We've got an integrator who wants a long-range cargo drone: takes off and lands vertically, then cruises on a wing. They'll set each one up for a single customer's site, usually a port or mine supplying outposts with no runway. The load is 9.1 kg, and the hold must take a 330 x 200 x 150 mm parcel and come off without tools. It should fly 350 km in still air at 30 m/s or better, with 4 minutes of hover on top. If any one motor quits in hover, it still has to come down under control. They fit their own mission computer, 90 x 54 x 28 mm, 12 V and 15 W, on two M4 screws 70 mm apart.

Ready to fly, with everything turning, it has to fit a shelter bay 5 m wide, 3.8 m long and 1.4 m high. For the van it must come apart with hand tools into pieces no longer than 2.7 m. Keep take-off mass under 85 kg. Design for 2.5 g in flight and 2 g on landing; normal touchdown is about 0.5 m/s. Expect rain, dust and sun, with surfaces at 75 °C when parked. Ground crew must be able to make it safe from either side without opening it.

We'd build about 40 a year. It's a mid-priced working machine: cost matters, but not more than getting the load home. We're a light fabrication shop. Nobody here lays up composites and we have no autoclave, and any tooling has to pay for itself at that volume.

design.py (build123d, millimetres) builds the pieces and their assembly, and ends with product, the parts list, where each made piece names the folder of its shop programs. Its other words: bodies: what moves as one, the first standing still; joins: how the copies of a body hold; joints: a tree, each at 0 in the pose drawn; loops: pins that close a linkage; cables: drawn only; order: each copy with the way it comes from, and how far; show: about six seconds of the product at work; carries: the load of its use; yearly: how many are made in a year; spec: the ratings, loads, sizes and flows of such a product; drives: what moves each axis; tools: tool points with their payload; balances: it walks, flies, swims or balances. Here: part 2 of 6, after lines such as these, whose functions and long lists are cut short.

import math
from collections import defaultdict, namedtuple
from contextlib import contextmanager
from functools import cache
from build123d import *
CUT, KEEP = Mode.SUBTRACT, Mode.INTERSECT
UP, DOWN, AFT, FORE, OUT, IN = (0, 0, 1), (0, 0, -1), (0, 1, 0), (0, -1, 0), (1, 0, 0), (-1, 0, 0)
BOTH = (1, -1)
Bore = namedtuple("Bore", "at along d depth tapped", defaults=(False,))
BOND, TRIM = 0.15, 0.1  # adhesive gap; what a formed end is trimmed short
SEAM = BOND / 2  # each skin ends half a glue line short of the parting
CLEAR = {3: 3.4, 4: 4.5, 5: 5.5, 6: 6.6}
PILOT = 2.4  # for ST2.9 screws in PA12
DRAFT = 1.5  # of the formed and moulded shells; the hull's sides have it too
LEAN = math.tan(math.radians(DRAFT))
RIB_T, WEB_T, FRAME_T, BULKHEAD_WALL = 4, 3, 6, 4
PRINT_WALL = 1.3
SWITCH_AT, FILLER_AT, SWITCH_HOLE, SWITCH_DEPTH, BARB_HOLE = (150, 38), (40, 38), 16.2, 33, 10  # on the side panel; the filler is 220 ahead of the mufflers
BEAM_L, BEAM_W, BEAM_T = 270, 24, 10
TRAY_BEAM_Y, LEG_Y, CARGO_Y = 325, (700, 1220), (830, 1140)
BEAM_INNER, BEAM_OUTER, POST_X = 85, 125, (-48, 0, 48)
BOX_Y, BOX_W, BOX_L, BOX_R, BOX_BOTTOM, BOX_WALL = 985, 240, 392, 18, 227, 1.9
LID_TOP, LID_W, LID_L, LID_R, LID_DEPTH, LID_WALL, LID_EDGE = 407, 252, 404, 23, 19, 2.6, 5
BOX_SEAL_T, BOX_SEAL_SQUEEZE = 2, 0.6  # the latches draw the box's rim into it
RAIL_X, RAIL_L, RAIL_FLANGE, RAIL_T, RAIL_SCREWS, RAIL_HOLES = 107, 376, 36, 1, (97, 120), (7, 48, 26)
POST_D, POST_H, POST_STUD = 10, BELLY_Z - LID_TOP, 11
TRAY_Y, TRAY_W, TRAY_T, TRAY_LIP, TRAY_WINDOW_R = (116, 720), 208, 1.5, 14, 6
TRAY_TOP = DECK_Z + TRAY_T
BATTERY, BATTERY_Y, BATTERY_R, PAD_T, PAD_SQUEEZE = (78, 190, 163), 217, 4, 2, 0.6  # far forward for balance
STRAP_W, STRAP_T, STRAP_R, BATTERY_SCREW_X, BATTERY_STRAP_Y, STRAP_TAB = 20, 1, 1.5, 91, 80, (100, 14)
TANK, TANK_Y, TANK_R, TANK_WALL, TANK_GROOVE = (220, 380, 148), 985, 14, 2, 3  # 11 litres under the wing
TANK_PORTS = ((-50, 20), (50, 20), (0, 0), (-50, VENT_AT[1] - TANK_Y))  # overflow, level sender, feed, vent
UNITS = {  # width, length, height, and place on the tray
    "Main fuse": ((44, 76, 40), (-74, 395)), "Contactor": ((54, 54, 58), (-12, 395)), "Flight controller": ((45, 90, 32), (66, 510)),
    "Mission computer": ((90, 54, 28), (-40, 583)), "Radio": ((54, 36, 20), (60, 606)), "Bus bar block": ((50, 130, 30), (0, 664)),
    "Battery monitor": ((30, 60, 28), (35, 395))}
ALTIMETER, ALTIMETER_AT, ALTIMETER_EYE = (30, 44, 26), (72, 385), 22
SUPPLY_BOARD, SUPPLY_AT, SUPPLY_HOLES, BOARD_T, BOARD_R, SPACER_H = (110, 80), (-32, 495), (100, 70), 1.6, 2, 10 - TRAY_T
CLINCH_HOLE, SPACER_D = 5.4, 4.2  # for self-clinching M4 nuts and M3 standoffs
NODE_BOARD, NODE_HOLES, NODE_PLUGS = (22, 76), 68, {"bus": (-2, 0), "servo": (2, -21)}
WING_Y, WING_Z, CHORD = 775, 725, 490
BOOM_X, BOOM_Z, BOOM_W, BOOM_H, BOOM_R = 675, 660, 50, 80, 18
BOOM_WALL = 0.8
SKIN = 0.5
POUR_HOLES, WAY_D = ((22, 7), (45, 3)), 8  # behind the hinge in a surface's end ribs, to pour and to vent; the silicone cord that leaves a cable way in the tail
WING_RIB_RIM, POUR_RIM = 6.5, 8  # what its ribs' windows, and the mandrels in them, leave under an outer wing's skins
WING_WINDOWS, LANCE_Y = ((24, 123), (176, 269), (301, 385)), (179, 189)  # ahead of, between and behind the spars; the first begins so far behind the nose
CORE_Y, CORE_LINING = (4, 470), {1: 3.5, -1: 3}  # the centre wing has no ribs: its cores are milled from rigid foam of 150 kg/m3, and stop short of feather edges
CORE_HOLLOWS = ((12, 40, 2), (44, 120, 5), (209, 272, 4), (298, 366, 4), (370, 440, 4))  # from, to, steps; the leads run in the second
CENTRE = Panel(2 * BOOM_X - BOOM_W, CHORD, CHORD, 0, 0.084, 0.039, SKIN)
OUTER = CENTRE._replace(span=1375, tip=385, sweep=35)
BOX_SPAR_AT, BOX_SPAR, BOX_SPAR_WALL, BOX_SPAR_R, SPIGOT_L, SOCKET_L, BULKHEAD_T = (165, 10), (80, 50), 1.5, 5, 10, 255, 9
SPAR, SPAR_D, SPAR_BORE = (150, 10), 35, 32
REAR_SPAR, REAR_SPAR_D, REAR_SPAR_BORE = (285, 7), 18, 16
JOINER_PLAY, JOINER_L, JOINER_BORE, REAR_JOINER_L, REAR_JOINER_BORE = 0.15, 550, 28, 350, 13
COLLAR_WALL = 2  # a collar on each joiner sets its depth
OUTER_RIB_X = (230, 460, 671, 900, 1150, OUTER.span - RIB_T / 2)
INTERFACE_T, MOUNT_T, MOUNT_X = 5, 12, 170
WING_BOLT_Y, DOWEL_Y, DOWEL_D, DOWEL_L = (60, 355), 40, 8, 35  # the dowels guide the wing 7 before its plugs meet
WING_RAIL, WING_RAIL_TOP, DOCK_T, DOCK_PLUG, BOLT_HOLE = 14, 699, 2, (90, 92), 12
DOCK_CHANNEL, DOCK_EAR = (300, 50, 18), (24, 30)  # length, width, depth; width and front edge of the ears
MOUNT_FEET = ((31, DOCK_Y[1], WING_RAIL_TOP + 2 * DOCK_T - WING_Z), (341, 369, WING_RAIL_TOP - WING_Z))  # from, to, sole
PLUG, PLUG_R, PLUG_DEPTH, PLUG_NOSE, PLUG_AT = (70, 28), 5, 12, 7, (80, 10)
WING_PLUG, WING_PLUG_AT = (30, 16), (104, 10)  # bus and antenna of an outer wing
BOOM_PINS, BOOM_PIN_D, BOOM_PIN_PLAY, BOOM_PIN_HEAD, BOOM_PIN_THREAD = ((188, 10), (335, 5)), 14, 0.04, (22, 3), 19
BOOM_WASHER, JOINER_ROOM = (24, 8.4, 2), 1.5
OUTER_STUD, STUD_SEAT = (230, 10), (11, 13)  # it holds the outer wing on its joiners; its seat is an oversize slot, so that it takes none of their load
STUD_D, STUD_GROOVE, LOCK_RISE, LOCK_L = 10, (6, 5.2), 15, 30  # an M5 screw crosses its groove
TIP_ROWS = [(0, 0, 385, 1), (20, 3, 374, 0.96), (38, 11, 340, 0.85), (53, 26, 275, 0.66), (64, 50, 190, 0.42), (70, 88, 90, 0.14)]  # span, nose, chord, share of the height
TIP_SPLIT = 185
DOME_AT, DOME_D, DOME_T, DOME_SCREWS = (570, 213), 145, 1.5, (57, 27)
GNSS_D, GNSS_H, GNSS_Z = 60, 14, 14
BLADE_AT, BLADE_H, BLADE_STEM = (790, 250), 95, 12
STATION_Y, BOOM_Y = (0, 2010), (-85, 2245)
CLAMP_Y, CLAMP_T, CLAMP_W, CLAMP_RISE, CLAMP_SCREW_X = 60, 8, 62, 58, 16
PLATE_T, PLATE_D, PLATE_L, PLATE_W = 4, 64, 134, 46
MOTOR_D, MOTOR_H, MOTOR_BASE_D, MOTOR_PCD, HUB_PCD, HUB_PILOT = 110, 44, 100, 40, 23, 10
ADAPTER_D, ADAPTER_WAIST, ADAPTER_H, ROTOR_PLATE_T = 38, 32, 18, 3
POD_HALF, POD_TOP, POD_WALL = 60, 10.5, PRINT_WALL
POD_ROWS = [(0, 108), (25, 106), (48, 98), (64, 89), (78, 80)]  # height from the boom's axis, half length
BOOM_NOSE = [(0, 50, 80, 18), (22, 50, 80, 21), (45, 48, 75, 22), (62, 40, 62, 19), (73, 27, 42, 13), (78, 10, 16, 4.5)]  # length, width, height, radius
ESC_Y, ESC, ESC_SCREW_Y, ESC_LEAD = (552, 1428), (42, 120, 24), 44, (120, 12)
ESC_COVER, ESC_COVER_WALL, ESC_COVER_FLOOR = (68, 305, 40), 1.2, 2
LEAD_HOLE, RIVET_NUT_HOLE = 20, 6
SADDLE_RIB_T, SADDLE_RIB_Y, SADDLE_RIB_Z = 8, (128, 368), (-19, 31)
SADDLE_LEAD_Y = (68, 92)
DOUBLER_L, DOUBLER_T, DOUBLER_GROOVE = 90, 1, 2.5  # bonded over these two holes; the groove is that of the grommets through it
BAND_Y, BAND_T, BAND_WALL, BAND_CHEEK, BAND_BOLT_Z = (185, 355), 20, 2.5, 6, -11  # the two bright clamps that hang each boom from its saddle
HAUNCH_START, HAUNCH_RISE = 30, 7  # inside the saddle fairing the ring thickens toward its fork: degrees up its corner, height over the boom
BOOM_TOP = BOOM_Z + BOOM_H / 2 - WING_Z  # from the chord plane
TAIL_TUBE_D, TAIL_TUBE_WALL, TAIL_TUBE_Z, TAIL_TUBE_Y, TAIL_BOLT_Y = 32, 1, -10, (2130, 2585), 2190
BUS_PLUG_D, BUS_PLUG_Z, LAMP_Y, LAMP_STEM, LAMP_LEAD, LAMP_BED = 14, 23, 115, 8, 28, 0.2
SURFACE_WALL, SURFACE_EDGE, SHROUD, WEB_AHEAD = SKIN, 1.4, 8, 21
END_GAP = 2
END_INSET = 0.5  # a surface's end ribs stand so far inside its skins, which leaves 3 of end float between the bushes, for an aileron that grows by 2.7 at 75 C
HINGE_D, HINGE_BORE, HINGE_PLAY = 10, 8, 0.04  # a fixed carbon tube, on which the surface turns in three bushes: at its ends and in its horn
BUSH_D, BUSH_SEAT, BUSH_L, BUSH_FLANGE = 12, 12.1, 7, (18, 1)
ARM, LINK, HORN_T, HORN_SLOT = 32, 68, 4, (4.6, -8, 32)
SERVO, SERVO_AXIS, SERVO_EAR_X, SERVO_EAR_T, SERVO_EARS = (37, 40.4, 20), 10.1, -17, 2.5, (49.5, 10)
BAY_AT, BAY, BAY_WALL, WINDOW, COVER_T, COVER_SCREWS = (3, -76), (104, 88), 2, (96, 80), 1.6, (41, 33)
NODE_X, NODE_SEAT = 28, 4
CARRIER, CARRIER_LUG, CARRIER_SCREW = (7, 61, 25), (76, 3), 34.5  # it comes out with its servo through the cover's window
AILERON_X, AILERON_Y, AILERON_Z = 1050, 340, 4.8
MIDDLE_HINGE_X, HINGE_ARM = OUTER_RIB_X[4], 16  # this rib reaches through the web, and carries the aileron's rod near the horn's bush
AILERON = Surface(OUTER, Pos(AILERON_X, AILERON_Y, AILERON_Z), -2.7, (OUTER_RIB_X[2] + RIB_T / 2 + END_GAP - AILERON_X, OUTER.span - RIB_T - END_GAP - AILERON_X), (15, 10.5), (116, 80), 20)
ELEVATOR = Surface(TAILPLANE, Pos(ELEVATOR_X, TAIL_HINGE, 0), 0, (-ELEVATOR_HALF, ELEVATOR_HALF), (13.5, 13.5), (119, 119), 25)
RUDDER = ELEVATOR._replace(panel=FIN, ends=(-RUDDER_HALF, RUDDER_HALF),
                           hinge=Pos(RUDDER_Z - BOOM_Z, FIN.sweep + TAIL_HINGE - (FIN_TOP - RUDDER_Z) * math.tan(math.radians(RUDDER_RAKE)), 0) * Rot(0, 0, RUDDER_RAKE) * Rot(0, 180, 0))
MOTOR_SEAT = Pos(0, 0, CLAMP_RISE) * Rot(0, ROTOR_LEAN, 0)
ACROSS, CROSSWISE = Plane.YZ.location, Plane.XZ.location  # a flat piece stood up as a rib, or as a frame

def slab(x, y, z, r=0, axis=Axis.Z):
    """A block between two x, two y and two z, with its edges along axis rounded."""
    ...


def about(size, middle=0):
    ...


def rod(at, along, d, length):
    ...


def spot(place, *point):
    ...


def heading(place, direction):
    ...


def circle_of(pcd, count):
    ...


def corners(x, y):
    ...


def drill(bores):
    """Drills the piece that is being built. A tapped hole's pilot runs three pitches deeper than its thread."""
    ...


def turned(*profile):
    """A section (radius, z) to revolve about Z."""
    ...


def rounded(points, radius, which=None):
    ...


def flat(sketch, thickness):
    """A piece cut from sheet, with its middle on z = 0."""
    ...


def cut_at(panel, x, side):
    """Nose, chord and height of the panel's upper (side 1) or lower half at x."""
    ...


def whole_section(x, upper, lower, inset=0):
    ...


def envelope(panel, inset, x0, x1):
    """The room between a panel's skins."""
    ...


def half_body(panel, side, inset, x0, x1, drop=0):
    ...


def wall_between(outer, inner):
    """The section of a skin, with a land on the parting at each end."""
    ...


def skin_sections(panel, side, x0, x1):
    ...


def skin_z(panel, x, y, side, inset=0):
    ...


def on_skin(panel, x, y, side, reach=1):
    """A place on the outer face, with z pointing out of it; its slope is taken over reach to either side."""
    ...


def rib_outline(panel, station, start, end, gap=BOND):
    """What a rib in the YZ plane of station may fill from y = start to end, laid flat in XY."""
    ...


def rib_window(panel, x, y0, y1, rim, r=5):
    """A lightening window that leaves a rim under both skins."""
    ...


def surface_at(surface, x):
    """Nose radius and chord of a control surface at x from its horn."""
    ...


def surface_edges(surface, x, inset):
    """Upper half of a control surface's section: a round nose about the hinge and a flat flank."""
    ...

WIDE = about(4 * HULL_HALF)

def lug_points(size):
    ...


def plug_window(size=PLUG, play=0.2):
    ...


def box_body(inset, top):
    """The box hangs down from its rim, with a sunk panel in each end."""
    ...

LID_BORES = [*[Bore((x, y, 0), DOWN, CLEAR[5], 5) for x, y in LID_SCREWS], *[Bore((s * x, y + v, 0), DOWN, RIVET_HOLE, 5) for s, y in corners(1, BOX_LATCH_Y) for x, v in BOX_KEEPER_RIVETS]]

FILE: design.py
def make_box_seal():
    top = LID_TOP - LID_WALL
    with BuildPart() as seal:
        add(box_body(-0.5, top) & slab(WIDE, WIDE, (top - BOX_SEAL_T, top)))
        add(box_body(BOX_WALL + 1.5, top + 1), mode=CUT)
    return seal.part


def lid_body(inset, depth):
    with BuildPart() as body:
        with BuildSketch(Plane.XY.offset(-depth)):
            grow = 2 * LEAN * (depth - LID_DEPTH) - 2 * inset
            RectangleRounded(LID_W + grow, LID_L + grow, LID_R + grow / 2)
        extrude(amount=depth - inset, taper=DRAFT)
        fillet(body.faces().sort_by(Axis.Z)[-1].edges(), LID_EDGE - inset)
    return body.part


def make_cargo_lid():
    with BuildPart() as lid:
        add(lid_body(0, LID_DEPTH))
        add(lid_body(LID_WALL, LID_DEPTH + 1), mode=CUT)
        drill(LID_BORES)
    return lid.part


def bent_section(line, thickness, radius):
    """The section of a sheet whose middle follows line (x, z), bent at each corner to the inner radius."""
    with BuildSketch(Plane.XZ) as section:
        with BuildLine():
            FilletPolyline(*line, radius=radius + thickness / 2)
        trace(line_width=thickness)
    return section.sketch


RAIL_LINE = [(-RAIL_FLANGE, RAIL_T / 2), (-RAIL_T / 2, RAIL_T / 2), (-RAIL_T / 2, POST_H - RAIL_T / 2), (-RAIL_FLANGE, POST_H - RAIL_T / 2)]
RAIL_BORES = [
    *[Bore((BEAM_INNER - RAIL_X, y - BOX_Y, POST_H), DOWN, CLEAR[6], RAIL_T) for y in CARGO_Y],
    *[Bore((BEAM_INNER - RAIL_X, y - BOX_Y, 0), UP, 12, RAIL_T) for y in CARGO_Y],  # for the driver
    *[Bore((RAIL_SCREWS[0] - RAIL_X, s * RAIL_SCREWS[1], 0), UP, CLEAR[5], RAIL_T) for s in BOTH],
    *[Bore((0, (k - RAIL_HOLES[0] // 2) * RAIL_HOLES[1], POST_H / 2), IN, RAIL_HOLES[2], RAIL_T) for k in range(RAIL_HOLES[0])]]


def make_cargo_rail():
    with BuildPart() as rail:
        extrude(bent_section(RAIL_LINE, RAIL_T, RAIL_T), amount=RAIL_L / 2, both=True)
        drill(RAIL_BORES)
    return rail.part


POST_PROFILE = [(POST_D / 2 - 0.5, 0), (POST_D / 2, 0.5), (POST_D / 2, POST_H), (1.9, POST_H), (1.9, POST_H + 1.6), (2.5, POST_H + 2.2), (2.5, POST_H + POST_STUD - 0.6), (1.9, POST_H + POST_STUD)]
POST_THREAD = 12


def make_cargo_post():
    with BuildPart() as post:
        revolve(turned((0, 0), *POST_PROFILE, (0, POST_H + POST_STUD)), Axis.Z)
        drill([Bore((0, 0, 0), UP, 5, POST_THREAD, True)])
    return post.part


# ---------------------------------------------------------------- equipment bay
def unit_at(name):
    return Pos(*UNITS[name][1], TRAY_TOP) * Rot(0, 0, 90 * (name == "Bus bar block"))


TRAY_LINE = [(s * (TRAY_W - TRAY_T) / 2, z) for s, z in ((-1, TRAY_LIP), (-1, TRAY_T / 2), (1, TRAY_T / 2), (1, TRAY_LIP))]
SPACER_POINTS = [(SUPPLY_AT[0] + x, SUPPLY_AT[1] + y) for x, y in corners(SUPPLY_HOLES[0] / 2, SUPPLY_HOLES[1] / 2)]
STRAP_POINTS = [(x, BATTERY_Y + y) for x, y in corners(BATTERY_SCREW_X, BATTERY_STRAP_Y)]
COMPUTER_POINTS = [(UNITS["Mission computer"][1][0] + x, UNITS["Mission computer"][1][1]) for x in about(70)]  # a second pair, for a computer whose screws lie along its long side
CLINCH_POINTS = [*[(p.X, p.Y) for name, (size, _) in UNITS.items() for p in (spot(unit_at(name), *lug) for lug in lug_points(size))], *STRAP_POINTS, *COMPUTER_POINTS]
TRAY_SEATS = [Bore((x, y, TRAY_T), DOWN, d, TRAY_T) for d, points in ((CLINCH_HOLE, CLINCH_POINTS), (SPACER_D, SPACER_POINTS)) for x, y in points]
TRAY_BORES = [*[Bore((s * BEAM_INNER, TRAY_BEAM_Y, TRAY_T), DOWN, CLEAR[6], TRAY_T) for s in BOTH], *[Bore((x, LEG_Y[0], TRAY_T), DOWN, CLEAR[5], TRAY_T) for x in POST_X[::2]]]
TRAY_WINDOWS = [
    *[((x, y), (50, 56)) for x in (-38, 38) for y in (184, 250)], (ALTIMETER_AT, (36, 80)), (SUPPLY_AT, (80, 70)),
    *[(UNITS[name][1], size) for name, size in (("Mission computer", (54, 44)), ("Flight controller", (32, 76)), ("Bus bar block", (112, 36)), ("Main fuse", (30, 62)), ("Contactor", (34, 36)), ("Radio", (40, 24)))]]


def make_tray():
    with BuildPart() as tray:
        extrude(Pos(0, TRAY_Y[0]) * bent_section(TRAY_LINE, TRAY_T, TRAY_T), amount=TRAY_Y[1] - TRAY_Y[0], dir=AFT)
        with BuildSketch():
            for at, size in TRAY_WINDOWS:
                with Locations(at):
                    RectangleRounded(*size, TRAY_WINDOW_R)
        extrude(amount=TRAY_T, mode=CUT)
        drill(TRAY_BORES + TRAY_SEATS)
    return tray.part


def strap_line(width, height, screw_x):
    side = [(screw_x + 7, STRAP_T / 2), ((width + STRAP_T) / 2, STRAP_T / 2), ((width + STRAP_T) / 2, height + STRAP_T / 2)]
    return [*[(-x, z) for x, z in side], *side[::-1]]


BATTERY_STRAP = (2 * BATTERY[0] + 4 * PAD_T + 0.4, BATTERY[2] + 2 * PAD_T - PAD_SQUEEZE, BATTERY_SCREW_X, CLEAR[4])  # width, height, screws, hole
TANK_STRAP = (TANK[0] + 0.6, TANK[2] - 2 * TANK_GROOVE, BEAM_OUTER, CLEAR[6])
TAB_REACH = BATTERY[1] / 2 - BATTERY_STRAP_Y + PAD_T + STRAP_T / 2
TAB_LINE = [(0, STRAP_T / 2), (TAB_REACH, STRAP_T / 2), (TAB_REACH, -STRAP_TAB[1])]


def make_strap(width, height, screw_x, hole):
    with BuildPart() as strap:
        extrude(bent_section(strap_line(width, height, screw_x), STRAP_T, STRAP_R), amount=STRAP_W / 2, both=True)
        drill([Bore((s * screw_x, 0, 0), UP, hole, STRAP_T) for s in BOTH])
    return strap.part


def make_battery_strap():
    """Its tab hooks over the ends of both packs."""
    with BuildPart() as strap:
        add(make_strap(*BATTERY_STRAP))
        extrude(Pos(0, 0, BATTERY_STRAP[1]) * Rot(0, 0, 90) * bent_section(TAB_LINE, STRAP_T, STRAP_R), amount=STRAP_TAB[0] / 2, both=True)
    return strap.part


TANK_BORES = [Bore((x, y, TANK[2] / 2), DOWN, BARB_HOLE, 2 * TANK_WALL) for x, y in TANK_PORTS]


def tank_body(inset):
    """Two grooves above and below take the straps and the cross beams."""
    top, half = TANK[2] / 2 - inset, BEAM_W / 2 + 0.3 + 0.41 * inset
    with BuildPart() as body:
        with BuildSketch():
            RectangleRounded(TANK[0] - 2 * inset, TANK[1] - 2 * inset, TANK_R + 4 - inset)
        extrude(amount=top, taper=DRAFT)
        fillet(body.faces().sort_by(Axis.Z)[-1].edges(), TANK_R - inset)
        with BuildSketch(Plane.YZ):
            with Locations([(y - TANK_Y, top - TANK_GROOVE) for y in CARGO_Y]):
                Polygon((-half, 0), (half, 0), (half + 5, 5), (-half - 5, 5), align=None)
        extrude(amount=TANK[0], both=True, mode=CUT)
        mirror(about=Plane.XY)
    return body.part


def make_fuel_tank():
    with BuildPart() as tank:
        add(tank_body(0))
        add(tank_body(TANK_WALL), mode=CUT)
        drill(TANK_BORES)
    return tank.part


def make_board(size, holes, pegs=()):
    with BuildPart() as board:
        with BuildSketch():
            RectangleRounded(*size, BOARD_R)
            add([*[disc(at, 3.2) for at in holes], *[disc(at, 3) for at in pegs]], mode=CUT)
        extrude(amount=BOARD_T)
    return board.part


SUPPLY_POINTS, NODE_POINTS = corners(SUPPLY_HOLES[0] / 2, SUPPLY_HOLES[1] / 2), [(0, s * NODE_HOLES / 2) for s in BOTH]
NODE_PEGS = [(x + math.copysign(4.32, x), y + v) for (x, y), row in zip(NODE_PLUGS.values(), ((-2.35, 2.35), (0,))) for v in row]  # of the Micro-Fit 3.0 headers


# ================================================================ wing
def patch(x, y, r):
    outline = [(min(x), y[0]), (max(x), y[0]), (max(x), y[1]), (min(x), y[1])]
    return Face(rounded(outline, r) if r else Wire.make_polygon(outline))


def disc(at, d):
    return Face(Wire.make_circle(d / 2, Plane((*at, 0))))


def cover_at(surface, side):
    """The middle of a servo bay's cover, on its inner face, in the panel's frame."""
    middle = spot(surface.hinge * Rot(surface.tilt, 0, 0), *BAY_AT, -20)
    seat = on_skin(surface.panel, middle.X, middle.Y, side, WINDOW[1] / 2)
    along = heading(surface.hinge, OUT)
    normal = heading(seat, UP)
    aft = (heading(surface.hinge, AFT) - normal * heading(surface.hinge, AFT).dot(normal)) if along.Y else heading(seat, AFT)
    return Plane(seat.position, x_dir=aft.cross(normal), z_dir=normal).location * Pos(0, 0, 0.4 - COVER_T)


def level(surface):
    """The hinge's frame, on the chord plane."""
    return Pos(0, 0, -surface.hinge.position.Z) * surface.hinge


def bay_window(surface):
    middle = spot(level(surface).inverse(), *cover_at(surface, -1).position)
    return level(surface) * patch(about(WINDOW[0], middle.X), about(WINDOW[1], middle.Y), 8)


def surface_cutout(surface, past=0):
    return level(surface) * patch((surface.ends[0] - END_GAP, surface.ends[1] + END_GAP + past), (-SHROUD, 140), 3.2)


DOCK_WINDOWS = [patch(about(DOCK_CHANNEL[0] + 6), about(DOCK_CHANNEL[1] + 6, DOCK_PLUG[1]), 6)]


def skin_cuts(name):
    """The openings that are routed in each skin, seen square to its chord plane."""
    tail_window = bay_window(ELEVATOR)
    return {
        "centre upper": [disc((s * MOUNT_X, y), BOLT_HOLE) for s in BOTH for y in WING_BOLT_Y],
        "centre lower": [*[patch(about(MOUNT_T + 4, s * MOUNT_X), (y0 - 4, y1 + 4), 3.5) for s in BOTH for y0, y1, _ in MOUNT_FEET], *DOCK_WINDOWS],
        "outer upper": [surface_cutout(AILERON, 12), disc(DOME_AT, DOME_D + 1)],
        "outer lower": [surface_cutout(AILERON, 12), bay_window(AILERON), disc(BLADE_AT, BLADE_STEM + 1)],
        "tail upper": [disc((0, LAMP_Y), LAMP_STEM + 1)],
        "tail lower": [disc((0, LAMP_Y), LAMP_STEM + 1), tail_window, tail_window.mirror(Plane.YZ)],
        "fin": [surface_cutout(RUDDER), bay_window(RUDDER)]}[name]


def surface_notches(surface):
    """In an aileron's nose, round the arm of its middle hinge."""
    return [patch(about(RIB_T + 2 * END_GAP + 1, MIDDLE_HINGE_X - AILERON_X), (-18, HINGE_ARM / 2 + 2), 2)] if surface is AILERON else []


def surface_cuts(surface):
    return [patch(about(HORN_SLOT[0]), HORN_SLOT[1:], 2), *surface_notches(surface)]


def make_skin(panel, side, span, cuts=None, trim=None):
    with BuildPart() as skin:
        loft(skin_sections(panel, side, span[0] + TRIM, span[1] - TRIM), ruled=True)
        add(slab(span, (-1, trim or 2 * CHORD), (side * SEAM, side * 99)), mode=KEEP)
        if cuts:
            extrude(skin_cuts(cuts), amount=60, both=True, mode=CUT)
    return skin.part


def wing_rib_sketch(panel, x, end, gap=BOND, rim=8):
    """Outline and spar holes."""
    with BuildSketch() as rib:
        add(rib_outline(panel, Pos(x, 0, 0), cut_at(panel, x, 1)[0] + 3, end, gap))
        if x <= OUTER_RIB_X[4]:
            with Locations(SPAR):
                Circle(SPAR_D / 2 + 0.1, mode=CUT)
        if x <= OUTER_RIB_X[2]:
            with Locations(REAR_SPAR):
                Circle(REAR_SPAR_D / 2 + 0.1, mode=CUT)
    return rib.sketch


def wing_window(k, x, rim, less=0):
    y0, y1 = WING_WINDOWS[k]
    return rib_window(OUTER, x, y0 + less + cut_at(OUTER, x, 1)[0] * (k == 0), y1 - less, rim, 3)


def make_wing_rib(x):
    nose, chord, _ = cut_at(OUTER, x, 1)
    hinged, short = x in (OUTER_RIB_X[2], OUTER_RIB_X[5]), x in OUTER_RIB_X[3:5]
    with BuildSketch() as rib:
        add(wing_rib_sketch(OUTER, x, AILERON_Y - WEB_AHEAD if short else nose + chord - 14))
        add([wing_window(k, x, WING_RIB_RIM) for k in range(2 if hinged or short else 3)], mode=CUT)
        if x == MIDDLE_HINGE_X:
            with Locations((AILERON_Y - WEB_AHEAD / 2, AILERON_Z)):
                SlotCenterToCenter(WEB_AHEAD, HINGE_ARM)
        if hinged or x == MIDDLE_HINGE_X:
            with Locations((AILERON_Y, AILERON_Z)):
                Circle(HINGE_D / 2 + 0.05, mode=CUT)
    return flat(rib.sketch, RIB_T)


def box_section(inset=0):
    return patch(about(BOX_SPAR[0] - 2 * inset, BOX_SPAR_AT[0]), about(BOX_SPAR[1] - 2 * inset, BOX_SPAR_AT[1]), BOX_SPAR_R - inset)


def make_centre_spar():
    with BuildPart() as spar:
        with BuildSketch(Plane.YZ):
            add(box_section())
            add(box_section(BOX_SPAR_WALL), mode=CUT)
        extrude(amount=CENTRE.span / 2 - INTERFACE_T, both=True)
    return spar.part


def make_spar_bulkhead():
    """It carries the inner end of a joiner's socket, and bears on the box spar's walls."""
    with BuildSketch() as bulkhead:
        add(box_section(BOX_SPAR_WALL + BOND))
        add(disc(SPAR, SPAR_D + 0.2), mode=CUT)
    return flat(bulkhead.sketch, BULKHEAD_T)


INTERFACE_TAPS = [Bore((*OUTER_STUD, INTERFACE_T / 2), DOWN, 6, INTERFACE_T, True)]
INTERFACE_END = CHORD - 60  # the core closes the trailing edge behind it


def interface_sketch():
    x = INTERFACE_T / 2
    with BuildSketch() as rib:
        add(wing_rib_sketch(OUTER, x, INTERFACE_END))
        with Locations(WING_PLUG_AT):
            plug_window(WING_PLUG)
        add([rib_window(OUTER, x, y0, y1, 4.5, 4) for y0, y1 in ((16, 46), (51, 83), (174, 218), (242, 270), (300, 352), (357, 408))], mode=CUT)
    return rib.sketch


def make_interface_rib():
    with BuildPart() as rib:
        extrude(interface_sketch(), amount=INTERFACE_T / 2, both=True)
        drill(INTERFACE_TAPS)
    return rib.part


BOOM_PIN_GRIPS = {"Boom pin": INTERFACE_T + SPIGOT_L, "Rear boom pin": INTERFACE_T}  # the end rib's thickness at each


def end_rib_sketch():
    """Between the pins it carries the boom's pitching moment, so its holes there are round."""
    with BuildSketch() as rib:
        add(wing_rib_sketch(CENTRE, 0, INTERFACE_END))
        with Locations(PLUG_AT):
            plug_window()
        add([rib_window(CENTRE, 0, y0, y1, 4.5, 4) for y0, y1 in ((16, 39), (352, 408))], mode=CUT)
        add([disc(at, d) for at, d in (((224, 10), 28), ((256, 9), 26), ((310, 6), 16), *[(at, BOOM_PIN_D) for at in BOOM_PINS])], mode=CUT)
    return rib.sketch


def make_centre_end_rib():
    """The left one. Its spigot fills the box spar's end, and so leads the boom's pitching moment into it."""
    with BuildPart() as rib:
        extrude(end_rib_sketch(), amount=INTERFACE_T + SPIGOT_L)
        with BuildSketch(Plane.XY.offset(INTERFACE_T)):
            Rectangle(2 * CHORD, 2 * CHORD)
            add(box_section(BOX_SPAR_WALL + BOND), mode=CUT)
        extrude(amount=SPIGOT_L, mode=CUT)
    return rib.part


def filling(panel, x0, x1):
    """The room that a panel's core fills."""
    return envelope(panel, panel.wall + SEAM, x0, x1)


DEEP = about(200)


CORE_SPANS = {"Centre": about(2 * MOUNT_X - MOUNT_T - 2), "Side": (MOUNT_X + MOUNT_T / 2 + 1, CENTRE.span / 2 - INTERFACE_T - 1)}


def core_channels(side):
    """Name, stations and depth: a seat for each spar, and hollows whose floors follow the skin in steps."""
    seats = [(name, about(w + 2 * BOND, y), side * z + h / 2 + BOND) for name, (y, z), (w, h) in (("box spar", BOX_SPAR_AT, BOX_SPAR), ("rear spar", REAR_SPAR, (REAR_SPAR_D, REAR_SPAR_D)))]
    steps = [(y0 + (y1 - y0) * k / n, y0 + (y1 - y0) * (k + 1) / n) for y0, y1, n in CORE_HOLLOWS for k in range(n)]
    return seats + [("hollow", step, math.floor(2 * min(side * skin_z(CENTRE, 0, y, side, SKIN + CORE_LINING[side]) for y in step)) / 2) for step in steps]


def core_windows(bay, side):
    return DOCK_WINDOWS if bay == "Centre" and side < 0 else []


def make_centre_core(bay, side):
    """The upper or lower half of a core of the centre wing, with its channels open to the chord plane."""
    span = about(CORE_SPANS[bay][1] - CORE_SPANS[bay][0])
    with BuildPart() as core:
        add(envelope(CENTRE, CENTRE.wall + BOND, *span))
        add(slab(span, CORE_Y, (side * SEAM, side * 99)), mode=KEEP)
        add([slab(span, y, (0, side * depth)) for _, y, depth in core_channels(side)], mode=CUT)
        for window in core_windows(bay, side):
            extrude(window, amount=60, both=True, mode=CUT)
    return core.part


WING_LANE = DOME_AT[1] - 8  # where an outer wing's leads run


def rib_rooms(stations, neck):
    """What the ribs take out of a core; the foam runs on through a window of each."""
    return [slab(about(RIB_T, x), (-9, 2 * CHORD), DEEP) - slab(about(2 * RIB_T, x), *neck) for x in stations]


def bay_room(surface):
    return hinge_frame(surface) * slab(about(BAY[0] + 0.2, BAY_AT[0]), about(BAY[1] + 0.2, BAY_AT[1]), DEEP)


def mandrel_rooms():
    """Four straight mandrels lie in the ribs' windows. Three narrow toward the tip, and are drawn out at the open root; the fourth leads to the servo's bay, and is drawn out at the tip."""
    def section(k, x):
        return Pos(x, 0, 0) * ACROSS * wing_window(k, x, POUR_RIM, 1.5)

    def tapered(k, end):
        return Solid.make_loft([section(k, x).outer_wire() for x in (0, end)], ruled=True)
    (bay_start, bay_end), beside_lance = about(BAY[0], AILERON_X + BAY_AT[0]), slab((0, OUTER.span), (LANCE_Y[1] + 0.5, CHORD), DEEP)
    front = [tapered(0, OUTER.span), slab((0, PLUG_DEPTH + 2), about(WING_PLUG[0] + 6, WING_PLUG_AT[0]), about(WING_PLUG[1] + 4, WING_PLUG_AT[1])),
             slab((0, 58), (86, WING_LANE + 14), (-15, SPAR[1] - 1))]  # at the root the leads cross under the spar
    middle = [tapered(1, DOME_AT[0] - DOME_D / 2 - 12) & beside_lance, slab((0, bay_start - 8), (LANCE_Y[1] + 1, WING_WINDOWS[1][1] - 2), (-5, 11)),
              slab((0, bay_end + 1), (WING_LANE - 5, WING_LANE + 11), (-2, 10.5))]
    return [*front, *middle, tapered(2, OUTER_RIB_X[2] - RIB_T - 4), Solid.extrude(section(1, OUTER.span), (bay_end - 1 - OUTER.span, 0, 0)) & beside_lance]

def make_outer_core():
    """The wing stands on its tip, without its interface rib. Each bay gets its shot by a lance that passes the ribs beside the middle mandrel, and vents the same way."""
    with BuildPart() as core:
        add(filling(OUTER, INTERFACE_T, OUTER.span - RIB_T))
        add([slab((OUTER_RIB_X[2], 2 * OUTER.span), (AILERON_Y - WEB_AHEAD, 2 * CHORD), DEEP), bay_room(AILERON), *rib_rooms(OUTER_RIB_X[:5], (LANCE_Y, (0, 10)))], mode=CUT)
        drill([Bore((0, *SPAR), OUT, SPAR_D + 2 * SEAM, OUTER_RIB_X[4] + RIB_T + 1), Bore((0, *REAR_SPAR), OUT, REAR_SPAR_D + 2 * SEAM, OUTER_RIB_X[2] + RIB_T)])
        add(dome_drum(DOME_D + 16.4) - dome_layer(2 * DOME_T + 0.4), mode=CUT)  # it rises against the antenna's well
        drill([Bore((*DOME_AT, GNSS_Z - 1.8), UP, GNSS_D + 8.4, 60), *[Bore(seat.position, heading(seat, DOWN), 8.4, 12) for seat in DOME_SEATS]])
        for room in mandrel_rooms():
            add(room, mode=CUT)
        drill([Bore((*DOME_AT, 2), UP, 10, 20), Bore((*BLADE_AT, 2), DOWN, BLADE_STEM + 1, 30)])  # bored afterwards, through the well and the skin
    return core.part


MOUNT_BORES = [
    *[Bore((y, sole, 0), AFT, CLEAR[6], -sole) for y, (_, _, sole) in zip(WING_BOLT_Y, MOUNT_FEET)],
    Bore((DOWEL_Y, MOUNT_FEET[0][2], 0), AFT, DOWEL_D + 0.1, -MOUNT_FEET[0][2])]


def mount_sketch():
    with BuildSketch() as rib:
        add(rib_outline(CENTRE, Pos(), MOUNT_FEET[0][0], MOUNT_FEET[1][1]))
        for y0, y1, sole in MOUNT_FEET:
            with Locations((y0, sole)):
                Rectangle(y1 - y0, -sole, align=Align.MIN)
        fillet([v for v in rib.vertices() if any(abs(v.X - y) < 0.01 and sole + 1 < v.Y < 0 for y, sole in ((MOUNT_FEET[0][1], MOUNT_FEET[0][2]), (MOUNT_FEET[1][0], MOUNT_FEET[1][2])))], 3.5)
        add([box_section(-0.1), disc(REAR_SPAR, REAR_SPAR_D + 0.2)], mode=CUT)
        add([rib_window(CENTRE, 0, y0, y1, 5) for y0, y1 in ((74, 119), (211, 240), (245, 271), (299, 339))], mode=CUT)
        add([patch((y + way * 8.5, y - way * 50), (0, 60), 3.5) for y, way in zip(WING_BOLT_Y, BOTH)], mode=CUT)  # seats of the wing bolts
    return rib.sketch


def make_wing_mount():
    with BuildPart() as rib:
        extrude(mount_sketch(), amount=MOUNT_T / 2, both=True)
        drill(MOUNT_BORES)
    return rib.part


JOINER = (SPAR_BORE - JOINER_PLAY, JOINER_BORE, JOINER_L)
REAR_JOINER = (REAR_SPAR_BORE - JOINER_PLAY, REAR_JOINER_BORE, REAR_JOINER_L)


def joiner_profile(d, length):
    return [(d / 2 - 0.4, -length / 2), (d / 2, 1.5 - length / 2), (d / 2, length / 2 - 1.5), (d / 2 - 0.4, length / 2)]


def make_joiner(d, bore, length):
    with BuildPart() as joiner:
        revolve(turned((bore / 2, -length / 2), *joiner_profile(d, length), (bore / 2, length / 2)), Axis.Z)
    return joiner.part


COLLAR_L = (BOOM_W - SADDLE_RIB_T) / 2 - 0.2  # it is shut in between the centre wing's end and the saddle rib
COLLARS = {name: (bore + 2 * COLLAR_WALL, bore, COLLAR_L) for name, bore in (("Joiner collar", SPAR_BORE), ("Rear joiner collar", REAR_SPAR_BORE))}
STUD_L, STUD_SHANK = (BOOM_W + SADDLE_RIB_T) / 2 + 3, INTERFACE_T + 9  # a lock nut sits behind the rib
STUD_PROFILE = [
    (2.3, -STUD_SHANK), (3, 0.7 - STUD_SHANK), (3, -2), (2.3, -1.3), (2.3, 0), (STUD_D / 2, 0), (STUD_D / 2, (BOOM_W - STUD_GROOVE[1]) / 2),
    (STUD_GROOVE[0] / 2, (BOOM_W - STUD_GROOVE[1]) / 2), (STUD_GROOVE[0] / 2, (BOOM_W + STUD_GROOVE[1]) / 2), (STUD_D / 2, (BOOM_W + STUD_GROOVE[1]) / 2), (STUD_D / 2, STUD_L - 1), (STUD_D / 2 - 1, STUD_L)]

STUD_BORES = [Bore((STUD_D / 2, 0, 9), IN, 3, STUD_D)]  # for the pin that tightens it


def make_lock_stud():
    with BuildPart() as stud:
        revolve(turned((0, STUD_PROFILE[0][1]), *STUD_PROFILE, (0, STUD_L)), Axis.Z)
        drill(STUD_BORES)
    return stud.part


BOOM_SPACER = (BOOM_PIN_HEAD[0], BOOM_PIN_D, (BOOM_W - SADDLE_RIB_T) / 2)


def boom_pin_length(name):
    """It ends just short of the washer, which therefore bears on the saddle rib."""
    return BOOM_PIN_GRIPS[name] + BOOM_SPACER[2] + SADDLE_RIB_T - 1


def boom_pin_bores(name):
    return [Bore((0, 0, boom_pin_length(name)), DOWN, 8, BOOM_PIN_THREAD, True)]


def make_boom_pin(name):
    (head, high), r, length = BOOM_PIN_HEAD, (BOOM_PIN_D - BOOM_PIN_PLAY) / 2, boom_pin_length(name)
    with BuildPart() as pin:
        revolve(turned((0, -high), (head / 2, -high), (head / 2, 0), (r, 0), (r, length - 1), (r - 1, length), (0, length)), Axis.Z)
        drill(boom_pin_bores(name))
    return pin.part


def make_wing_tip(end):  # in two lengths for the powder bed
    def section(x, nose, chord, share, less=0):
        cuts = [(nose + 2 * less, chord * (1 - 0.08 * less), OUTER.tip * high * share - 1.2 * less) for high in (OUTER.upper, OUTER.lower)]
        return Face(whole_section(x, *cuts))
    with BuildPart() as tip:
        loft([section(*row) for row in TIP_ROWS])
        loft([section(max(row[0] - 2, 2), *row[1:], PRINT_WALL) for row in TIP_ROWS[:-1]], mode=CUT)
        split(bisect_by=Plane((0, TIP_SPLIT + end * 0.05, 0), z_dir=(0, end, 0)))
    return tip.part


def dome_layer(inset):
    return half_body(OUTER, 1, inset, DOME_AT[0] - DOME_D, DOME_AT[0] + DOME_D, drop=inset)


def dome_drum(d, low=5):
    return rod((*DOME_AT, low), UP, d, 60)


DOME_SEATS = [on_skin(OUTER, DOME_AT[0] + x, DOME_AT[1] + y, 1) for x, y in corners(*DOME_SCREWS)]


def make_antenna_cover():
    with BuildPart() as cover:
        add(dome_layer(0) & dome_drum(DOME_D))
        add(dome_layer(DOME_T), mode=CUT)
        drill([Bore(spot(seat, 0, 0, 1), heading(seat, DOWN), 3.2, 4) for seat in DOME_SEATS])
    return cover.part


def make_antenna_well():
    with BuildPart() as well:
        add(dome_layer(OUTER.wall + BOND) & dome_drum(DOME_D + 16))
        add(dome_drum(DOME_D + 1.4) - dome_layer(DOME_T + 0.03), mode=CUT)
        room = dome_layer(2 * DOME_T + 0.2) - dome_drum(GNSS_D + 8, GNSS_Z - 1.6)
        add(room - [rod(seat.position, heading(seat, DOWN), 8, 11) for seat in DOME_SEATS], mode=CUT)
        add(dome_drum(GNSS_D + 5, GNSS_Z), mode=CUT)
        drill([*[Bore(seat.position, heading(seat, DOWN), PILOT, 12) for seat in DOME_SEATS], Bore((*DOME_AT, 0), UP, 10, 20)])
    return well.part


# ================================================================ control surfaces
def make_surface_skin(surface, routed=True):
    with BuildPart() as skin:
        loft([wall_between(surface_edges(surface, x, 0), surface_edges(surface, x, SURFACE_WALL)) for x in surface.ends], ruled=True)
        split(bisect_by=Plane.XY.offset(SEAM))
        if routed:
            extrude(surface_cuts(surface), amount=30, both=True, mode=CUT)
    return skin.part


def surface_section(surface, x, gap):
    half = [ACROSS.inverse() * Pos(-x, 0, 0) * edge for edge in surface_edges(surface, x, SURFACE_WALL + gap)]
    nose, crown, tail = half[0] @ 0, half[0] @ 1, half[1] @ (0.9 if gap == BOND else 0.99)
    with BuildSketch() as section:
        with BuildLine():
            ThreePointArc((crown.X, -crown.Y), nose, crown)
            Polyline(crown, tail, (tail.X, -tail.Y), (crown.X, -crown.Y))
        make_face()
    return section.sketch


def surface_rib_sketch(surface, x, holes=()):
    with BuildSketch() as rib:
        add(surface_section(surface, x, BOND))
        add([disc((y, 0), d) for y, d in ((0, BUSH_SEAT), *holes)], mode=CUT)
    return rib.sketch


def make_surface_core(surface, end):
    """From the horn to an end rib. It is poured through that rib, round a straight mandrel that is drawn out by the seat of the end's bush; the hinge rod runs free in it."""
    way = math.copysign(1, surface.ends[end])
    stations = way * HORN_T / 2, surface.ends[end] - way * (RIB_T + END_INSET)
    with BuildPart() as core:
        loft([Pos(x, 0, 0) * ACROSS * surface_section(surface, x, SEAM) for x in stations], ruled=True)
        drill([Bore((0, 0, 0), (way, 0, 0), d, depth) for d, depth in ((BUSH_SEAT, abs(surface.ends[end])), (BUSH_FLANGE[0] + 0.2, HORN_T / 2 + BUSH_FLANGE[1] + 0.1))])
        for notch in surface_notches(surface) * (way > 0):
            extrude(notch, amount=30, both=True, mode=CUT)
    return core.part


def make_end_rib(surface, end):
    return flat(surface_rib_sketch(surface, surface.ends[end] - math.copysign(RIB_T / 2 + END_INSET, surface.ends[end]), POUR_HOLES), RIB_T)


HORN_TAP = [Bore((0, -ARM, HORN_T / 2), DOWN, 3, HORN_T, True)]


def horn_sketch(surface):
    r = surface_at(surface, 0)[0]
    with BuildSketch() as horn:
        add(surface_rib_sketch(surface, 0))
        Polygon((4, -6), (4, -r - 1), (-4.6, 2 - ARM), (3.6, -3.4 - ARM), (HORN_SLOT[2] - 4, -r), (HORN_SLOT[2] - 4, -6), align=None)
        with Locations((0, -ARM)):
            Circle(5.2)
    return horn.sketch


def make_horn_rib(surface):
    with BuildPart() as horn:
        extrude(horn_sketch(surface), amount=HORN_T / 2, both=True)
        drill(HORN_TAP)
    return horn.part


WEB_AT = Pos(0, WEB_T / 2 - WEB_AHEAD, 0) * CROSSWISE


def make_web(surface):
    """The spar web that closes the panel ahead of a control surface."""
    stations = [surface.ends[0] - END_GAP + 0.05, sum(surface.ends) / 2, surface.ends[1] + END_GAP - 0.05]
    places = [spot(level(surface), x, WEB_T / 2 - WEB_AHEAD, 0) for x in stations]
    lower, upper = ([(x, skin_z(surface.panel, p.X, p.Y, side, surface.panel.wall + BOND + 0.05)) for x, p in zip(stations, places)] for side in (-1, 1))
    with BuildSketch() as web:
        Polygon(*lower, *upper[::-1], align=None)
        if surface is AILERON:
            with Locations((MIDDLE_HINGE_X - AILERON_X, AILERON_Z)):
                Rectangle(RIB_T + 0.3, HINGE_ARM + 0.3, mode=CUT)
    return flat(web.sketch, WEB_T)


def hinge_frame(surface):
    return surface.hinge * Rot(surface.tilt, 0, 0)


EAR_POINTS = [(SERVO_AXIS - SERVO[1] / 2 + y, z) for y, z in corners(SERVO_EARS[0] / 2, SERVO_EARS[1] / 2)]
CARRIER_X = SERVO_EAR_X - CARRIER[0] / 2
CARRIER_POINTS = [(CARRIER_X, BAY_AT[1] + s * CARRIER_SCREW) for s in BOTH]


def make_servo_carrier():
    """The servo is screwed into it on the bench; its own two screws face the cover."""
    across = about(CARRIER[0], CARRIER_X)
    with BuildPart() as carrier:
        add(slab(across, about(CARRIER[1], BAY_AT[1]), about(CARRIER[2]), 2, Axis.X))
        add(slab(across, about(CARRIER_LUG[0], BAY_AT[1]), (-NODE_SEAT - CARRIER_LUG[1], -NODE_SEAT), 2))
        add(slab(about(2 * CARRIER[0], CARRIER_X), about(SERVO[1] + 0.6, SERVO_AXIS - SERVO[1] / 2 - LINK), about(SERVO[2] + 0.6)), mode=CUT)
        drill([*[Bore((SERVO_EAR_X, y - LINK, z), IN, PILOT, CARRIER[0]) for y, z in EAR_POINTS], *[Bore((*at, -NODE_SEAT), DOWN, 3.2, CARRIER_LUG[1]) for at in CARRIER_POINTS]])
    return carrier.part


def make_servo_bay(surface):
    """A frame bonded between both skins: it holds the servo's carrier and the node board, and takes the covers."""
    home, x = hinge_frame(surface).inverse(), surface.hinge.position.X
    across, along, tall = about(BAY[0], BAY_AT[0]), about(BAY[1], BAY_AT[1]), about(80)
    seats = [home * cover_at(surface, side) for side in (BOTH if surface.panel.upper == surface.panel.lower else (-1,))]
    with BuildPart() as bay:
        with BuildSketch():
            with Locations(BAY_AT):
                RectangleRounded(*BAY, 4)
                RectangleRounded(BAY[0] - 2 * BAY_WALL, BAY[1] - 2 * BAY_WALL, 2, mode=CUT)
                with Locations(corners(COVER_SCREWS[0] + 2.5, COVER_SCREWS[1] + 2.5)):
                    RectangleRounded(13, 13, 3)
        extrude(amount=tall[1], both=True)
        for middle, reach in ((NODE_X, NODE_HOLES / 2 - 4), (CARRIER_X, CARRIER[1] / 2 + 0.4)):
            add([slab(about(8, middle), (BAY_AT[1] + s * reach, BAY_AT[1] + s * (BAY[1] / 2 - 1)), about(2 * NODE_SEAT)) for s in BOTH])
        add(home * envelope(surface.panel, surface.panel.wall + BOND, x - BAY[0], x + BAY[0]), mode=KEEP)
        add([seat * slab(about(WINDOW[0] + 0.6), about(WINDOW[1] + 0.6), (0, 9), 8) for seat in seats], mode=CUT)
        add(slab(about(8, across[1]), about(56, SERVO_AXIS - SERVO[1] / 2 - LINK + 2), about(20), 4, Axis.X), mode=CUT)  # for the bus
        drill([*[Bore((*at, -NODE_SEAT), UP, PILOT, 2 * NODE_SEAT) for at in CARRIER_POINTS],
               *[Bore((NODE_X, BAY_AT[1] + y, -NODE_SEAT), UP, PILOT, 2 * NODE_SEAT) for _, y in NODE_POINTS],
               *[Bore(spot(seat, u, v, 0), heading(seat, DOWN), PILOT, 10) for seat in seats for u, v in corners(*COVER_SCREWS)]])
    return bay.part


def make_cover(blister):
    def hood(less):
        outline = [(0, less - 26, 0), (0, WINDOW[1] / 2 - 0.5 + less, 0), (0, WINDOW[1] / 2 - 0.5 + less, 25 - less), (0, less / 2 - 10, 25 - less)]
        body = Pos(less - 11.5, 0, -less) * Solid.extrude(Face(Wire.make_polygon([(x, y, z + less * (z > 0)) for x, y, z in outline])), (23 - 2 * less, 0, 0))
        return body.fillet(4 - less, [e for e in body.edges() if e.center().Z > 5 and e.center().Y < WINDOW[1] / 2 - 1])
    with BuildPart() as cover:
        with BuildSketch():
            RectangleRounded(WINDOW[0] - 1, WINDOW[1] - 1, 7.5)
            with Locations(corners(*COVER_SCREWS)):
                Circle(1.6, mode=CUT)
        extrude(amount=COVER_T)
        if blister:
            add(hood(0))
            add(hood(PRINT_WALL), mode=CUT)
    return cover.part


# ================================================================ booms
def boom_solid(inset, y0, y1):
    return slab(about(BOOM_W - 2 * inset), (y0, y1), about(BOOM_H - 2 * inset), BOOM_R - inset, Axis.Y)


DRIVE_LEADS = [
    *[Bore((0, y, s * BOOM_H / 2), (0, 0, -s), LEAD_HOLE, 5) for y in STATION_Y for s in BOTH],
    *[Bore((s * BOOM_W / 2, y + e * ESC_LEAD[0], -s * ESC_LEAD[1]), (-s, 0, 0), LEAD_HOLE, 4) for y in ESC_Y for s in BOTH for e in BOTH]]
BOOM_BORES = [
    *DRIVE_LEADS,
    *[Bore((s * BOOM_W / 2, y + e * ESC_SCREW_Y, 0), (-s, 0, 0), RIVET_NUT_HOLE, 4) for y in ESC_Y for s in BOTH for e in BOTH],
    *[Bore((0, WING_Y + y, BOOM_H / 2), DOWN, LEAD_HOLE, 5) for y in SADDLE_LEAD_Y],
    Bore((BOOM_W / 2, TAIL_BOLT_Y, TAIL_TUBE_Z), IN, CLEAR[5], BOOM_W)]


def make_boom():
    with BuildPart() as boom:
        with BuildSketch(Plane.XZ.offset(-BOOM_Y[0])):
            RectangleRounded(BOOM_W, BOOM_H, BOOM_R)
            offset(amount=-BOOM_WALL, mode=CUT)
        extrude(amount=BOOM_Y[0] - BOOM_Y[1])
        drill(BOOM_BORES)
    return boom.part


def make_boom_doubler():
    """It lies over the two lead holes under the saddle and halfway round the boom's corners, and gives back what the holes take."""
    x, z, out = BOOM_W / 2 - BOOM_R, BOOM_H / 2 - BOOM_R, 2 * BOOM_R
    with BuildPart() as doubler:
        with BuildSketch(Plane.XZ):
            for gap, mode in ((BOND + DOUBLER_T, Mode.ADD), (BOND, CUT)):
                RectangleRounded(BOOM_W + 2 * gap, BOOM_H + 2 * gap, BOOM_R + gap, mode=mode)
            Polygon((-x, z), (x, z), (x + out, z + out), (-x - out, z + out), align=None, mode=KEEP)
        extrude(amount=DOUBLER_L / 2, both=True)
        drill([Bore((0, y - sum(SADDLE_LEAD_Y) / 2, BOOM_H / 2 + 3), DOWN, LEAD_HOLE, 6) for y in SADDLE_LEAD_Y])
    return doubler.part


BAND_HALF, BAND_BOLT = SADDLE_RIB_T / 2 + BAND_CHEEK, BAND_BOLT_Z - BOOM_TOP + BOOM_H / 2
BAND_BORES = [Bore((BAND_HALF, BAND_BOLT, 0), IN, 5.1, 2 * BAND_HALF)]


def band_sketch():
    """A ring bonded round the boom, with a haunched fork that takes the saddle rib."""
    with BuildSketch() as band:
        RectangleRounded(BOOM_W + 2 * BAND_WALL, BOOM_H + 2 * BAND_WALL, BOOM_R + BAND_WALL)
        with BuildLine():
            corner = CenterArc((BOOM_W / 2 - BOOM_R, BOOM_H / 2 - BOOM_R), BOOM_R + BAND_WALL, 0, HAUNCH_START, mode=Mode.PRIVATE)
            haunch = TangentArc(corner @ 1, (BAND_HALF, BOOM_H / 2 + HAUNCH_RISE), tangent=corner % 1)
            Polyline(haunch @ 1, (0, BOOM_H / 2), (0, 0), haunch @ 0)
        make_face()
        mirror(about=Plane.YZ)
        Rectangle(2 * BAND_HALF, BAND_BOLT + 8, align=(Align.CENTER, Align.MIN))
        fillet([v for v in band.vertices() if abs(abs(v.X) - BAND_HALF) < 0.01 and v.Y < BAND_BOLT], 3.5)
        RectangleRounded(BOOM_W + 0.2, BOOM_H + 0.2, BOOM_R + 0.1, mode=CUT)
        with Locations((0, BOOM_H / 2 + BAND_WALL)):
            RectangleRounded(SADDLE_RIB_T + 0.1, BOOM_H, 3.5, align=(Align.CENTER, Align.MIN), mode=CUT)
    return band.sketch


def make_boom_clamp():
    with BuildPart() as band:
        extrude(band_sketch(), amount=BAND_T / 2, both=True)
        drill(BAND_BORES)
    return band.part


def make_boom_nose():
    def section(y, w, h, r, less=0):
        return Plane.XZ.offset(y) * patch(about(w - 2 * less), about(h - 2 * less), r - less)
    with BuildPart() as nose:
        loft([section(*row) for row in BOOM_NOSE])
        add(boom_solid(BOOM_WALL + BOND, 0, 14))
        loft([section(max(row[0] - 2, 3), *row[1:], 2) for row in BOOM_NOSE[:-1]], mode=CUT)
        add(boom_solid(3, -5, 15), mode=CUT)
    return nose.part


PLATE_TAPS = [Bore((p.X, s * p.Z, 0), (-n.X, -s * n.Z, 0), 5, 10, True) for s in BOTH for x in (CLAMP_SCREW_X, -CLAMP_SCREW_X) for p, n in [(spot(MOTOR_SEAT, x, 0, 0), heading(MOTOR_SEAT, UP))]]
POD_TAPS = [Bore((s * CLAMP_W / 2, 0, 0), (-s, 0, 0), 4, (CLAMP_W - BOOM_W) / 2, True) for s in BOTH]


def clamp_sketch():
    """A ring round the boom whose top and bottom set the lean of the two motors."""
    seat = [spot(MOTOR_SEAT, x, 0, 0) for x in (PLATE_W / 2, -PLATE_W / 2)]
    top = [(CLAMP_W / 2, 26), *[(p.X, p.Z) for p in seat], (-CLAMP_W / 2, 26)]
    with BuildSketch() as clamp:
        Polygon(*top, *[(x, -z) for x, z in top[::-1]], align=None)
        fillet(clamp.vertices(), 2)
        RectangleRounded(BOOM_W + 0.2, BOOM_H + 0.2, BOOM_R + 0.1, mode=CUT)
        with Locations((0, 49), (0, -49)):
            SlotOverall(19, 9, mode=CUT)
    return clamp.sketch


def make_motor_clamp():
    with BuildPart() as clamp:
        extrude(clamp_sketch(), amount=CLAMP_T / 2, both=True)
        drill(PLATE_TAPS + POD_TAPS)
    return clamp.part


def make_motor_plate():
    with BuildSketch() as plate:
        RectangleRounded(PLATE_W, PLATE_L, 6)
        Circle(PLATE_D / 2)
        Circle(8, mode=CUT)
        with Locations(circle_of(MOTOR_PCD, 4)):
            Circle(CLEAR[4] / 2, mode=CUT)
        with Locations(corners(CLAMP_SCREW_X, CLAMP_Y)):
            Circle(CLEAR[5] / 2, mode=CUT)
        with Locations((0, 39), (0, -39)):
            RectangleRounded(24, 24, 6, mode=CUT)
    return flat(plate.sketch, PLATE_T)


ADAPTER_PROFILE = [(ADAPTER_D / 2, 0), (ADAPTER_D / 2, 3), (ADAPTER_WAIST / 2, 6), (ADAPTER_WAIST / 2, ADAPTER_H - 6), (ADAPTER_D / 2, ADAPTER_H - 3), (ADAPTER_D / 2, ADAPTER_H)]


def hub_bores(pcd, count, d, top):
    return [Bore((x, y, top), DOWN, CLEAR[d], top) for x, y in circle_of(pcd, count)]


ADAPTER_BORES = [*hub_bores(HUB_PCD, 4, 4, ADAPTER_H), *[Bore(spot(Rot(0, 0, 90 * k), 10.5, 0, ADAPTER_H), DOWN, 7, ADAPTER_H) for k in range(4)]]  # for the screws, and to lighten it


def make_rotor_adapter():
    with BuildPart() as adapter:
        revolve(turned((HUB_PILOT / 2 + 0.05, 0), *ADAPTER_PROFILE, (HUB_PILOT / 2 + 0.05, ADAPTER_H)), Axis.Z)
        drill(ADAPTER_BORES)
    return adapter.part


def make_hub_plate(d, thickness, pcd, count, screw):
    with BuildSketch() as plate:
        Circle(d / 2)
        Circle(HUB_PILOT / 2 + 0.15, mode=CUT)
        with Locations(circle_of(pcd, count)):
            Circle(CLEAR[screw] / 2, mode=CUT)
    return flat(plate.sketch, thickness)


def pod_body(less):
    rows = [*[(-z, half) for z, half in POD_ROWS[:0:-1]], *POD_ROWS]
    with BuildPart() as body:
        for z, half in rows:
            with BuildSketch(Plane.XY.offset(z)):
                Ellipse(half - 1.1 * less, POD_HALF - less, rotation=90)
        loft()
        for turn in (0, 180):
            split(bisect_by=Plane(Rot(turn, 0, 0) * MOTOR_SEAT * Pos(0, 0, POD_TOP - less)), keep=Keep.BOTTOM)
    return body.part


def make_pod_shell(side):
    """Half of the fairing round a motor station: side 1 is the outboard one, where the motors lean together."""
    half = slab((side * 0.15, side * 99), about(300), about(300))
    rib = slab((side * (CLAMP_W / 2 + 3), side * 99), about(300), about(POD_WALL))  # ties the two screw bosses
    with BuildPart() as shell:
        add(pod_body(0) & half)
        add(pod_body(POD_WALL) - [rod((side * CLAMP_W / 2, y, 0), (side, 0, 0), 13, 40) for y in (CLAMP_Y, -CLAMP_Y)] - rib, mode=CUT)
        add(boom_solid(-0.6, -150, 150), mode=CUT)
        add([Rot(turn, 0, 0) * MOTOR_SEAT * rod((0, 0, 0), UP, MOTOR_D + 2, 20) for turn in (0, 180)], mode=CUT)
        drill([Bore((side * x, y, 0), (side, 0, 0), d, 40) for y in (CLAMP_Y, -CLAMP_Y) for x, d in ((CLAMP_W / 2, CLEAR[4]), (CLAMP_W / 2 + 3, 8.6))])
    return shell.part


def cover_hood(less):
    with BuildPart() as hood:
        with BuildSketch():
            RectangleRounded(ESC_COVER[0] - 2 * less, ESC_COVER[1] - 2 * less, 11 - less)
        extrude(amount=ESC_COVER[2] - less, taper=DRAFT)
        fillet(hood.faces().sort_by(Axis.Z)[-1].edges(), 9 - less)
    return hood.part


def screw_wells(d, floor):
    deep = ESC_COVER[2] - floor
    return [Solid.make_cone(d / 2, d / 2 + LEAN * deep / 2, deep, Plane((0, s * ESC_SCREW_Y, floor))) for s in BOTH]


def cover_wells():
    return [*screw_wells(8, ESC[2] + ESC_COVER_FLOOR), *[rod((0, s * ESC_SCREW_Y, ESC[2]), UP, CLEAR[4], ESC_COVER_FLOOR) for s in BOTH]]


def make_controller_cover():
    with BuildPart() as cover:
        add(cover_hood(0))
        add(cover_hood(ESC_COVER_WALL) - screw_wells(8 + 2 * ESC_COVER_WALL, ESC[2]), mode=CUT)
        add(cover_wells(), mode=CUT)
        with BuildSketch(Plane.XZ):  # cooling air in at the front and out at the back
            with GridLocations(8, 1, 5, 1):
                Trapezoid(4.5, 26, 88, align=(Align.CENTER, Align.MIN))
        extrude(amount=ESC_COVER[1], both=True, mode=CUT)
    return cover.part


LOCK_AT = (OUTER_STUD[0] + sum(STUD_GROOVE) / 2, OUTER_STUD[1] + LOCK_RISE)  # where the lock screw's head bears
SADDLE_SEATS = [(SPAR, SPAR_BORE + JOINER_ROOM), (REAR_SPAR, REAR_SPAR_BORE + JOINER_ROOM)]
LOCK_PLAIN = LOCK_RISE + STUD_SEAT[1] / 2  # the thread begins under the stud
LOCK_BORES = [Bore((*LOCK_AT, 0), FORE, 5.1, LOCK_PLAIN)]
LOCK_TAPS = [Bore((LOCK_AT[0], LOCK_AT[1] - LOCK_PLAIN, 0), FORE, 5, LOCK_L - LOCK_PLAIN + 1, True)]
HANGER_BORES = [Bore((y, BAND_BOLT_Z, SADDLE_RIB_T / 2), DOWN, 5.1, SADDLE_RIB_T) for y in BAND_Y]


def saddle_rib_sketch():
    """The rear pin's hole is a slot along the chord."""
    (y0, y1), (low, high), front, rear = SADDLE_RIB_Y, SADDLE_RIB_Z, LOCK_AT[1], 20
    with BuildSketch() as rib:
        Polygon((138, -11), (170, low), (y1, low), (y1, -2), (350, rear), (268, rear + 2), (250, front), (178, front), (161, high), (139, high), (y0, 20), (y0, 0), align=None)
        fillet(rib.vertices(), 5)
        add([disc(at, d) for at, d in (*SADDLE_SEATS, (BOOM_PINS[0], BOOM_PIN_D))], mode=CUT)
        with Locations(BOOM_PINS[1]):
            SlotOverall(BOOM_PIN_D + 1, BOOM_PIN_D, mode=CUT)
        with Locations(OUTER_STUD):
            SlotOverall(*STUD_SEAT[::-1], rotation=90, mode=CUT)
        for at, size in (((210.5, 3), (19, 32)), ((256.5, 1), (27, 28)), ((309.5, 0.5), (19, 27))):
            with Locations(at):
                RectangleRounded(*size, 5, mode=CUT)
    return rib.sketch


def make_saddle_rib():
    with BuildPart() as rib:
        extrude(saddle_rib_sketch(), amount=SADDLE_RIB_T / 2, both=True)
        drill(LOCK_BORES + LOCK_TAPS + HANGER_BORES)
    return rib.part
